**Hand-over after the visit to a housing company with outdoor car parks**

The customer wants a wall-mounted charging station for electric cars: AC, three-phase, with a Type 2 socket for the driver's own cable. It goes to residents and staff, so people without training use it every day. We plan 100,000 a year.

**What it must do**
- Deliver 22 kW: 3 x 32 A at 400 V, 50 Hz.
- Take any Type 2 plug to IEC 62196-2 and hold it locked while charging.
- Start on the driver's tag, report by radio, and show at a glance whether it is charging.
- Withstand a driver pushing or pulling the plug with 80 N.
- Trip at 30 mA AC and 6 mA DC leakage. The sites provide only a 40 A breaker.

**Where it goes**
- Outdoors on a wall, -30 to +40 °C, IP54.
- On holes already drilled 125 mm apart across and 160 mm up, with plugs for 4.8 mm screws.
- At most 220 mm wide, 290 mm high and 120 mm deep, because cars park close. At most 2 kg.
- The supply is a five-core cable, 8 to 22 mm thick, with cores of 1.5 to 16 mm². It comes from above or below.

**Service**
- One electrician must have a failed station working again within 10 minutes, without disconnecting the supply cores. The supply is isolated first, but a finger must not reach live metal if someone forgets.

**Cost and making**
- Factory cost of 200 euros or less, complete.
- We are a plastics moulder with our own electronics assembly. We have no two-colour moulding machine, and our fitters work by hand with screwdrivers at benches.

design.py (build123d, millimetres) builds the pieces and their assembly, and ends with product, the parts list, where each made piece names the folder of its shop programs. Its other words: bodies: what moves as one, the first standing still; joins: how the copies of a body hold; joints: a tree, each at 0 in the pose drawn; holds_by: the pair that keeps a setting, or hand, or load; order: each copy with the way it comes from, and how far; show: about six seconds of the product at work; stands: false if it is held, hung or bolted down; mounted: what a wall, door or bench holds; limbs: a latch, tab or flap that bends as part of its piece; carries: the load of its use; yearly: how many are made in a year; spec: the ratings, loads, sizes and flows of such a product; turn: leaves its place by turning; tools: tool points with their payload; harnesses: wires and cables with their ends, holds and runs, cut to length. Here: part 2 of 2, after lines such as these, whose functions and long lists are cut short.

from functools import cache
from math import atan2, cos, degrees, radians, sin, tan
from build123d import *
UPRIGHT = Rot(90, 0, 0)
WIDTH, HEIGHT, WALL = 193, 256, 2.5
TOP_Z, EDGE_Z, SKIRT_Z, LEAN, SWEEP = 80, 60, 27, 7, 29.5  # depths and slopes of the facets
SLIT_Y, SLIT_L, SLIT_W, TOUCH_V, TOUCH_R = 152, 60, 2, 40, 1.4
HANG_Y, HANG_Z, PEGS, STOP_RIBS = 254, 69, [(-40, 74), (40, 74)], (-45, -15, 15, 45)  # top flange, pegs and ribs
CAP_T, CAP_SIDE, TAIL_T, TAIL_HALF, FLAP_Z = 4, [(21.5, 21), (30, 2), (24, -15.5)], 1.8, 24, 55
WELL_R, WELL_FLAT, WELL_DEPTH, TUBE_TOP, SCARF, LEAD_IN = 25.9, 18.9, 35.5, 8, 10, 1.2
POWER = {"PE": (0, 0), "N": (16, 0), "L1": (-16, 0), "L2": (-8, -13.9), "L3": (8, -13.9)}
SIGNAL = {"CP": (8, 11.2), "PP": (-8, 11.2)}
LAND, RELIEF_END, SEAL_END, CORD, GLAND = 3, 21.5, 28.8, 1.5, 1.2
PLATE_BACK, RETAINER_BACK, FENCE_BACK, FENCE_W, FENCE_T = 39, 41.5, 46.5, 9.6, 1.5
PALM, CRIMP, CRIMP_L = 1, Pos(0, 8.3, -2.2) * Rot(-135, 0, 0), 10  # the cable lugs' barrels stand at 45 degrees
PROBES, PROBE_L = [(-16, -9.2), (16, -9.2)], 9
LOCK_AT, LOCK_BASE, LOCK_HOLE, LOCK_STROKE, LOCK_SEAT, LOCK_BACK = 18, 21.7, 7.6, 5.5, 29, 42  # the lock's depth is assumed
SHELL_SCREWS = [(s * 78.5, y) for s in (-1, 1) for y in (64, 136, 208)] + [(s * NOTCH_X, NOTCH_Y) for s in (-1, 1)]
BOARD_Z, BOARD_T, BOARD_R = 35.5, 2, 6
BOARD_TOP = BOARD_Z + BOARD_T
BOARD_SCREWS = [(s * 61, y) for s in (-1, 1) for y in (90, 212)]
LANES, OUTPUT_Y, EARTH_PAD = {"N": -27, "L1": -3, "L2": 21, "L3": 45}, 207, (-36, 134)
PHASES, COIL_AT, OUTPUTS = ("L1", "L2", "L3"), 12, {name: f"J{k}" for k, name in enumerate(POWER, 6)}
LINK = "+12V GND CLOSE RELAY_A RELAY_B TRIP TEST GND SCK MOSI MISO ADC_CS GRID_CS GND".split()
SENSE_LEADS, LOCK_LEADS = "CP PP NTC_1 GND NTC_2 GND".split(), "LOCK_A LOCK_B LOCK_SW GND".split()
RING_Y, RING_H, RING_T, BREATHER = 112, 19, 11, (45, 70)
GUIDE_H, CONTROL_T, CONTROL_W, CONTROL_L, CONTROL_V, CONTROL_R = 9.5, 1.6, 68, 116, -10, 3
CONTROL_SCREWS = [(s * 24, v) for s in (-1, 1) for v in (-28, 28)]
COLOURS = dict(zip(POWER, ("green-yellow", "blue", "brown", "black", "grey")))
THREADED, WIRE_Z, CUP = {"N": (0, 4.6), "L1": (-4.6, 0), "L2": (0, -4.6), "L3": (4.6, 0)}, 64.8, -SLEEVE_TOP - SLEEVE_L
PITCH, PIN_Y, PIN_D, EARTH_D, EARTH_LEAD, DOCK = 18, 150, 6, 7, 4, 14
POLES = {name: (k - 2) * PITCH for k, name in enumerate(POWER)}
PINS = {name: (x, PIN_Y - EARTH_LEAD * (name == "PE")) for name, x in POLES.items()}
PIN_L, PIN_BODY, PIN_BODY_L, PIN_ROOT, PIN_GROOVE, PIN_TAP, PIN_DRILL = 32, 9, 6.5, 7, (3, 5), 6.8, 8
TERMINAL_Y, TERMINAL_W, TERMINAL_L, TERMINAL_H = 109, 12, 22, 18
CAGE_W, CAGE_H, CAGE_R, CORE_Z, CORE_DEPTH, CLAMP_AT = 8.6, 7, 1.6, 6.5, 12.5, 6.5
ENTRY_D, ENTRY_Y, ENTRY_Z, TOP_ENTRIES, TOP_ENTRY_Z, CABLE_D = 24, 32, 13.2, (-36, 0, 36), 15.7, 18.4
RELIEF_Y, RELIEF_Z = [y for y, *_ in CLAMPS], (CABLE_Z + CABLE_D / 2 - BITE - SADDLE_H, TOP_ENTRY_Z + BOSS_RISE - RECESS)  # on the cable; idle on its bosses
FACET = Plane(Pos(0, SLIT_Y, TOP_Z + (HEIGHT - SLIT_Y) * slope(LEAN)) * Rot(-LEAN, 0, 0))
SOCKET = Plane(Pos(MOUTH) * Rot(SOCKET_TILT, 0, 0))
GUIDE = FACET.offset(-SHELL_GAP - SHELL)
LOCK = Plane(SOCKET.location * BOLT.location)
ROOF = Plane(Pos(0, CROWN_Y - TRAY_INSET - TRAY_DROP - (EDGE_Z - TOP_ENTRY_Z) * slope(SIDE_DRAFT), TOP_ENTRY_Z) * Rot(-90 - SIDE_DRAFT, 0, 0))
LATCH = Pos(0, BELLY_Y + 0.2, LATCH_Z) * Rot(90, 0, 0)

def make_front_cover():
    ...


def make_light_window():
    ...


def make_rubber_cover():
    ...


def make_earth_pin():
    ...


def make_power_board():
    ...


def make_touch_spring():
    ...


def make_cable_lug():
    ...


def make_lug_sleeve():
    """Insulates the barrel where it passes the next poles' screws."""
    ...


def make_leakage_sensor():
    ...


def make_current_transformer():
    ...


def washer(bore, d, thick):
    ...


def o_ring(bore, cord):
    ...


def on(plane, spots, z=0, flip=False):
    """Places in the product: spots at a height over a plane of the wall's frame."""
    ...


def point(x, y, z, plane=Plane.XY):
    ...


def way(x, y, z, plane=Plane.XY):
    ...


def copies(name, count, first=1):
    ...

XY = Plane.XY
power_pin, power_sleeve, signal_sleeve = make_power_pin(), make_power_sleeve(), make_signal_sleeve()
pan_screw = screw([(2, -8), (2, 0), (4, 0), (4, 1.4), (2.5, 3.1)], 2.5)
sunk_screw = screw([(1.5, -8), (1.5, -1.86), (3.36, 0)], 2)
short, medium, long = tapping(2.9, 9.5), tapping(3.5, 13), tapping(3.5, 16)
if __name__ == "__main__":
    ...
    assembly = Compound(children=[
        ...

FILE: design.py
        UPRIGHT * GUIDE.location * Pos(0, TOUCH_V, -GUIDE_H) * make_touch_spring(),  # Touch spring-1
        *[a * short for a in on(GUIDE, CONTROL_SCREWS, -GUIDE_H - CONTROL_T, True)],  # Control screw
        UPRIGHT * Pos(0, 0, BOARD_Z) * make_power_board(),  # Power board-1
        *[a * medium for a in on(XY, BOARD_SCREWS, BOARD_Z, True)],  # Board screw
        UPRIGHT * Pos(0, RING_Y, BOARD_TOP) * make_leakage_sensor(),  # Leakage sensor-1
        *[a * make_current_transformer() for a in on(XY, [(LANES[n], OUTPUT_Y) for n in PHASES], BOARD_TOP)],  # Current transformer
        UPRIGHT * Pos(*PINS["PE"], BOARD_Z) * make_earth_pin(),  # Earth pin-1
        *[a * power_pin for a in on(XY, [PINS[n] for n in LANES], BOARD_Z)],  # Power pin
        *[a * o_ring(PIN_ROOT, CORD) for a in on(XY, PINS.values(), BOARD_Z - sum(PIN_GROOVE) / 2)],  # Pin O-ring
        *[a * washer(4.3, 9, 1) for a in on(XY, PINS.values(), BOARD_TOP)],  # Spring washer
        *[a * pan_screw for a in on(XY, PINS.values(), BOARD_TOP + 1)],  # Pin screw
        *[a * make_cable_lug() for a in on(SOCKET, POWER.values(), CUP)],  # Cable lug
        *[a * make_lug_sleeve() for a in on(SOCKET, POWER.values(), CUP)],  # Lug sleeve
        *[a * washer(4.3, 9, 1) for a in on(SOCKET, POWER.values(), CUP - PALM, True)],  # Lug washer
        *[a * pan_screw for a in on(SOCKET, POWER.values(), CUP - PALM - 1, True)],  # Lug screw
        UPRIGHT * make_front_cover(),  # Front cover-1
        UPRIGHT * FACET.location * make_light_window(),  # Light window-1
        UPRIGHT * LATCH * sunk_screw,  # Cover screw-1
        UPRIGHT * make_rubber_cover(),  # Rubber cover-1
    ])

FRONT, BACK, UP, DOWN = way(0, 0, 1), way(0, 0, -1), way(0, 1, 0), way(0, -1, 0)
OUTWARD, INWARD, BEHIND = way(0, 0, 1, SOCKET), way(0, 0, -1, SOCKET), way(0, 0, -1, FACET)
BLACK, ACTUATOR = "#1b1b1d plastic", "Type 2 locking actuator 12 V 3 W with worm gear and position switch"
LUG = "insulated crimp ring lug 6 mm2, M4, angled 45 degrees"


def made(name, material, finish, **more):
    return {name: {"folder": name.lower().replace(" ", "_"), "material": material, "finish": finish, **more}}


def put(names, side=None, travel=40):
    return {"put": [names] if isinstance(names, str) else names, **({"from": side, "travel": travel} if side else {})}


def end(copy, by, at, out, **more):
    return {"on": copy, "by": by, "at": at, "out": out, **more}


def lug_mouth(pole):
    return (SOCKET.location * Pos(*POWER[pole], CUP) * CRIMP * Pos(0, 0, CRIMP_L)).position


def power_run(pole):
    """From the lug through the leakage sensor, over the relay and down through the current transformer; the earth passes outside."""
    corners = [lug_mouth(pole) + (0, 9, 0)]
    if pole == "PE":
        corners += [(-20, 93, 68), (EARTH_PAD[0], 108, WIRE_Z), (*EARTH_PAD, 61)]
    else:
        side, z = THREADED[pole][0], BOARD_TOP + RING_H + THREADED[pole][1]
        corners += [(side, RING_Y - 12, z), (side, RING_Y + 12, z), (LANES[pole], 156, WIRE_Z), (LANES[pole], OUTPUT_Y, WIRE_Z)]
    return {"via": [f"{pole}_sleeve", *[point(*c) for c in corners], f"{pole}_pad"], "dressed": True}


HARNESSES = [
    {"name": "Supply", "after": "Wall screw-4",  # the installer's cable, as far as the backplate's channel
     "ends": {"wall": {"by": "open", "at": point(0, RELIEF_Y[0] - 28, ENTRY_Z), "out": UP},
              "strip": {"by": "strip", "at": point(0, RELIEF_Y[0] + 27, ENTRY_Z), "along": UP},
              **{n: end(f"Terminal-{k}", "screw", point(POLES[n], TERMINAL_Y, WALL + CORE_Z), DOWN, amps=57, mm2=16) for k, n in enumerate(POWER, 1)}},
     "holds": {"clamp": {"by": "Strain relief-1", "at": point(0, RELIEF_Y[0], ENTRY_Z + 2), "along": UP, "after": "Strain relief-1"}},  # against the tray's ribs
     "runs": [["wall", 28, "clamp", 27, "strip"], *[["strip", length, n] for n, length in zip(POWER, (76, 43, 37, 43, 68))]],
     "cables": [{"kind": "5x10 cable", "d": CABLE_D, "from": "wall", "to": "strip", "cores": [[n, str(k), str(k), COLOURS[n], 32 * (n != "PE")] for k, n in enumerate(POWER, 1)]}],
     "wires": [[n, f"strip.{k}", f"{n}.1", f"10 mm2 {COLOURS[n]}", 32 * (n != "PE")] for k, n in enumerate(POWER, 1)]},
    {"name": "Sense", "after": "Control screw-4",  # shrink sleeves grip the signal sleeves' tails and their leads
     "ends": {"plug": {"board": "Control board-1", "ref": "J2"},
              **{n: end(f"Signal sleeve-{k}", "solder", point(*SIGNAL[n], CUP, SOCKET), INWARD) for k, n in enumerate(SIGNAL, 1)},
              **{f"probe{k}": end(f"Thermistor-{k}", "lead", point(*a, -PLATE_BACK - PROBE_L, SOCKET), INWARD, row=[1, 0, 0], pitch=1.2) for k, a in enumerate(PROBES, 1)}},
     "holds": {"fork": {"at": point(0, 78, 73), "along": way(0, 1, 0, SOCKET)},
               "dab": {"by": "glue", "on": "Control board-1", "at": point(-4, -56, -GUIDE_H - CONTROL_T - 1.7, GUIDE), "along": way(-0.6, 0.8, 0, GUIDE)}},
     "runs": [*[{"via": [n, 25, "fork"], "cover": "shrink"} for n in SIGNAL], ["probe1", 50, "fork"], ["probe2", 50, "fork"], ["fork", 21, "dab", 37, "plug"]],
     "wires": [[net, f"plug.{k}", to, f"AWG26 PTFE {colour}", 0.02] for k, (net, to, colour) in enumerate(zip(
         SENSE_LEADS, "CP.1 PP.1 probe1.1 probe1.2 probe2.1 probe2.2".split(), "white violet orange black yellow black".split()), 1)]},
    {"name": "Lock", "after": "Control screw-4",
     "ends": {"plug": {"board": "Control board-1", "ref": "J3"}, "lock": end("Lock actuator-1", "lead", point(10, 31, -LOCK_BACK, SOCKET), INWARD, row=[1, 0, 0], pitch=1.5)},
     "runs": [["lock", 58, "plug"]],
     "wires": [[net, f"plug.{k}", f"lock.{k}", f"AWG26 PTFE {colour}", 0.3] for k, (net, colour) in enumerate(zip(LOCK_LEADS, ("red", "white", "yellow", "black")), 1)]},
    # Crimped, threaded, dressed and soldered while the board lies open on the bench; the lugs are screwed on below the board's edge
    {"name": "Power", "after": "Pin screw-5",
     "ends": {**{f"{n}_sleeve": end(f"Power sleeve-{k}", "ring M4", point(*lug_mouth(n)), UP, drawn=f"Cable lug-{k}", after=f"Cable lug-{k}") for k, n in enumerate(POWER, 1)},
              **{f"{n}_pad": {"board": "Power board-1", "ref": OUTPUTS[n], "out": FRONT} for n in POWER}},
     "runs": [power_run(n) for n in POWER],
     "wires": [[n if n == "PE" else f"{n}_OUT", f"{n}_pad.1", f"{n}_sleeve.1", f"6 mm2 silicone {COLOURS[n]}", 32 * (n != "PE")] for n in POWER]},
    {"name": "Site", "after": "Control screw-4",  # puts the coil over the site tag in series with the reader's own, either way round
     "ends": {"control": {"board": "Control board-1", "ref": "J4"}, "power": {"board": "Power board-1", "ref": "J13"}},
     "runs": [{"via": ["control", 85, "power"], "cover": "twisted"}],
     "wires": [["SITE", "control.1", "power.1", "AWG26 green", 0.1], ["COIL>SITE", "control.2", "power.2", "AWG26 white", 0.1]]},
    {"name": "Link", "after": "Control screw-4",
     "ends": {"control": {"board": "Control board-1", "ref": "J1"}, "power": {"board": "Power board-1", "ref": "J11"}},
     "runs": [["control", 92, "power"]],
     "wires": [[net, f"control.{k}", f"power.{k}", "AWG26 " + {"+12V": "red", "GND": "black"}.get(net, "white"), 0.6 if k < 3 else 0.01] for k, net in enumerate(LINK, 1)]}]

product = {
    "name": "Wall-mounted EV charging station",
    "yearly": 100000,
    "pieces": {
        **made("Front cover", "PC V0", "#303032 plastic"),
        **made("Light window", "PC", "white plastic"),
        **made("Rubber cover", "silicone", "black rubber"),
        **made("Tray", "PC V0", BLACK),
        **made("Terminal", "brass C360", "tin"),
        **made("Spring contact", "phosphor bronze", "silver", flexible=True),
        **made("Terminal shroud", "PBT-GF30 V0", BLACK),
        **made("Strain relief", "PA6-GF30 V0", BLACK),
        **made("Blind plug", "rubber EPDM", "black rubber"),
        **made("Sealing plug", "rubber EPDM", "black rubber"),
        **made("Rear shell", "PC V0", BLACK),
        **made("Front shell", "PC V0", BLACK),
        **made("Socket housing", "PC V0", BLACK),
        **made("Gasket", "foam", "black rubber"),  # closed-cell EPDM sponge
        **made("Socket seal", "silicone", "red rubber"),
        **made("Socket body", "PBT-GF30 V0", BLACK),
        **made("Sleeve retainer", "PBT-GF30 V0", BLACK),
        **made("Power sleeve", "brass C360", "silver"),
        **made("Signal sleeve", "brass C360", "silver"),
        **made("Power pin", "brass C360", "silver"),
        **made("Earth pin", "brass C360", "silver"),
        **made("Light guide", "PC V0", "clear"),
        **made("Power board", "FR4", "green"),
        **made("Control board", "FR4", "green"),
        **made("Touch spring", "spring steel", "tin"),
        "Lock actuator": {"bought": ACTUATOR, "material": "PA6-GF30", "finish": BLACK, "grams": 24},
        "Lock pin": {"bought": ACTUATOR, "material": "stainless steel 304", "finish": "stainless steel", "grams": 1},
        "Leakage sensor": {"bought": "fluxgate residual current sensor, 30 mA AC and 6 mA DC, window 20", "material": "PBT-GF30 V0", "finish": BLACK, "grams": 25},
        "Current transformer": {"bought": "current transformer 40 A, 2000 to 1, board mounted", "material": "PBT-GF30 V0", "finish": BLACK, "grams": 7},
        "Cable lug": {"bought": LUG, "material": "copper", "finish": "tin", "grams": 2},
        "Lug sleeve": {"bought": LUG, "material": "PA6", "finish": "yellow plastic", "grams": 0.2},
        "Thermistor": {"bought": "insulated NTC probe 10k, 3 x 9, with leads", "material": "epoxy", "finish": BLACK, "grams": 0.3},
        "Vent membrane": {"bought": "self-adhesive breather 12, on a polyester carrier", "material": "PET", "finish": "white plastic", "grams": 0.1},  # its film is expanded PTFE
        "Touch foil": {"bought": "self-adhesive tinned copper foil disc 12", "material": "copper", "finish": "tin", "grams": 0.1},
        "Site tag": {"bought": "adhesive NFC label 18", "material": "PET", "finish": "white plastic", "grams": 0.1},
        "Wall screw": {"bought": "TAPPING 4.8x38", "finish": "stainless steel"},
        "Cover screw": {"bought": "ISO10642 M3x8", "finish": "stainless steel"},
        "Insert": {"bought": "INSERT M3x4"},
        "Terminal screw": {"bought": "ISO4026 M8x12"},
        "Contact screw": {"bought": "ISO4762 M3x6"},
        **{name: {"bought": "ISO7045 M4x8"} for name in ("Pin screw", "Lug screw")},
        **{name: {"bought": f"conical spring washer {kind}", "material": "spring steel", "finish": "zinc steel"}  # drawn pressed flat
           for name, kind in (("Spring washer", "DIN 6796, size 4"), ("Lug washer", "DIN 6796, size 4"), ("Contact washer", "with ribs, 3.2 x 5.5 x 0.45"))},
        "Pin O-ring": {"bought": "ORING 7x1.5"},
        "Power O-ring": {"bought": "ORING 9x1.5"},
        "Signal O-ring": {"bought": "ORING 5x1.5"},
        "Lock O-ring": {"bought": "ORING 6x1"},
        **{name: {"bought": "TAPPING 3.5x16"} for name in ("Relief screw", "Socket screw")},
        **{name: {"bought": "TAPPING 3.5x13"} for name in ("Shell screw", "Board screw")},
        **{name: {"bought": "TAPPING 2.9x9.5"} for name in ("Actuator screw", "Control screw")}},
    "bodies": {"frame": ["Tray-1"], "bolt": ["Lock pin-1"]},
    # The knurled insert is set hot; rubber snaps by its lips and heads; plastics weld by laser or ultrasound, drawn without beads
    "joins": [["Insert-1", "Tray-1", "press"], ["Site tag-1", "Tray-1", "glue"], ["Terminal shroud-1", "Tray-1", "snap"],
              *[[plug, "Tray-1", "snap"] for plug in copies("Blind plug", 3) + ["Sealing plug-1"]],
              # The jaws are sprung contacts with a light click; hooks, stop ribs and the cover's ribs hold the module
              *[[a, b, "snap"] for a, b in zip(["Earth pin-1"] + copies("Power pin", 4), copies("Spring contact", 5))],
              ["Light guide-1", "Front shell-1", "weld"], ["Socket housing-1", "Front shell-1", "weld"], ["Vent membrane-1", "Rear shell-1", "glue"],
              *[[probe, "Sleeve retainer-1", "glue"] for probe in copies("Thermistor", 2)], *[[f"Lug sleeve-{k}", f"Cable lug-{k}", "crimp"] for k in range(1, 6)],
              ["Touch spring-1", "Control board-1", "solder"], ["Touch foil-1", "Front shell-1", "glue"],
              *[[part, "Power board-1", "solder"] for part in copies("Current transformer", 3) + ["Leakage sensor-1"]],
              ["Light window-1", "Front cover-1", "weld"], ["Front cover-1", "Tray-1", "snap"], ["Rubber cover-1", "Front cover-1", "snap"]],
    "joints": [{"name": "lock", "type": "slide", "on": "frame", "moves": "bolt", "at": point(0, 0, 0, LOCK), "axis": way(0, 0, -1, LOCK),
                "range": [0, LOCK_STROKE], "holds_by": ["Lock actuator-1", "Lock pin-1"]}],
    # The rubber bends along its strap, not at one line, and the plug or a hand keeps it open
    "limbs": [{"name": "flap", "of": "Rubber cover-1", "box": [[-35, -5, FLAP_Z], [35, 45, 110]], "at": point(0, 1, FLAP_Z), "axis": [1, 0, 0], "range": [0, 120]},
              {"name": "tail", "of": "Rubber cover-1", "box": [[-35, -5, SKIRT_Z - 1], [35, 15, 43]], "at": point(0, 1, 43), "axis": [-1, 0, 0], "range": [0, 80]}],
    "harnesses": HARNESSES,
    "order": [
        put("Tray-1"), put("Insert-1", DOWN), put("Site tag-1", FRONT, 90),
        *[{"group": f"pole {k}", "steps": [put(f"Terminal-{k}"), put(f"Terminal screw-{k}", FRONT), put(f"Spring contact-{k}", UP),
                                           put(f"Contact washer-{k}", UP), put(f"Contact screw-{k}", UP)]} for k in range(1, 6)],
        *[put(f"@pole {k}", FRONT, 90) for k in range(1, 6)],
        put("Terminal shroud-1", FRONT, 90), put(copies("Blind plug", 3), way(0, 0, 1, ROOF)), put("Sealing plug-1", DOWN, 60),
        put(copies("Wall screw", 4), FRONT, 120), put(copies("Strain relief", 2), FRONT, 90), put(copies("Relief screw", 4), FRONT, 90),
        {"group": "lock", "steps": [put(["Lock actuator-1", "Lock pin-1"]), put("Lock O-ring-1", way(0, 0, -1, LOCK))]},
        {"group": "socket", "steps": [put("Socket body-1"), put("Socket seal-1", OUTWARD), put(copies("Power sleeve", 5) + copies("Signal sleeve", 2), INWARD),
                                      put(copies("Power O-ring", 5) + copies("Signal O-ring", 2), INWARD),
                                      put("Sleeve retainer-1", INWARD), put(copies("Thermistor", 2), INWARD)]},
        {"group": "control", "steps": [put("Control board-1"), put("Touch spring-1", way(0, 0, 1, FACET))]},
        {"group": "power", "steps": [put("Power board-1"), put(copies("Current transformer", 3) + ["Leakage sensor-1"], FRONT),
                                     put(["Earth pin-1"] + copies("Power pin", 4), BACK), put(copies("Spring washer", 5), FRONT),
                                     put(copies("Pin screw", 5), FRONT), put(copies("Pin O-ring", 5), BACK)]},
        {"group": "lid", "steps": [put("Rear shell-1"), put(["Gasket-1", "Vent membrane-1"], FRONT)]},
        {"group": "module", "steps": [
            put("Front shell-1"), put(["Light guide-1", "Touch foil-1"], BEHIND, 70), put("Socket housing-1", INWARD, 100),
            {"put": ["@lock"], "path": [way(0, 2.2, 0, SOCKET), way(0, 0, -100, SOCKET)]}, put(copies("Actuator screw", 2), INWARD, 100),
            put("@socket", INWARD, 100), put(copies("Socket screw", 4), INWARD, 100),
            put("@control", BEHIND, 70), put(copies("Control screw", 4), BEHIND, 70),
            put("@power", BACK, 60), put(copies("Board screw", 4), BACK), *[put([f"Cable lug-{k}", f"Lug sleeve-{k}"], INWARD, 20) for k in range(1, 6)],
            put(copies("Lug washer", 5), INWARD, 100), put(copies("Lug screw", 5), INWARD, 100),
            put("@lid", BACK, 60), put(copies("Shell screw", len(SHELL_SCREWS)), FRONT, 70)]},
        {"put": ["@module"], "path": [way(0, DOCK, 0), way(0, 0, 100)]},
        {"group": "cover", "steps": [put("Front cover-1"), put("Light window-1", BEHIND, 80)]},
        {"put": ["@cover"], "turn": {"at": point(0, HANG_Y, HANG_Z), "axis": [-1, 0, 0], "angle": 22}, "path": [way(0, 4, 0), way(0, 0, 100)]},
        put("Cover screw-1", DOWN), put("Rubber cover-1", OUTWARD)],
    "show": [{"move": {"flap": 120}, "seconds": 1.5}, {"move": {"lock": LOCK_STROKE}, "seconds": 0.7}, {"light": True, "seconds": 1.8},
             {"move": {"lock": 0}, "seconds": 0.7}, {"move": {"flap": 0}, "seconds": 1.3}],
    "carries": [{"on": ["Socket housing-1"], "newtons": 100}, {"on": ["Socket body-1"], "newtons": 100, "way": INWARD}],
    "stands": False,
    "mounted": ["Tray-1", *copies("Wall screw", 4)],
    "spec": {"size": [WIDTH, None, HEIGHT], "grams": 1500, "volts": 400, "amps": 32, "hz": 50, "ka": 6, "bil_kv": 6, "watts_lost": 12,
             "cooling": "AN", "ip": 54, "use": "outdoor", "celsius": [-30, 40],  # IP54 is the module's; the backplate is vented and drained
             "mates": [["Socket body-1", "type 2 female", point(0, 0, -TUBE_TOP, SOCKET), OUTWARD]],  # at the ends of the contact tubes
             "swap": {"pull": UP, "grip": "Socket housing-1", "release": "Cover screw-1", "live": False, "tools": True}}}
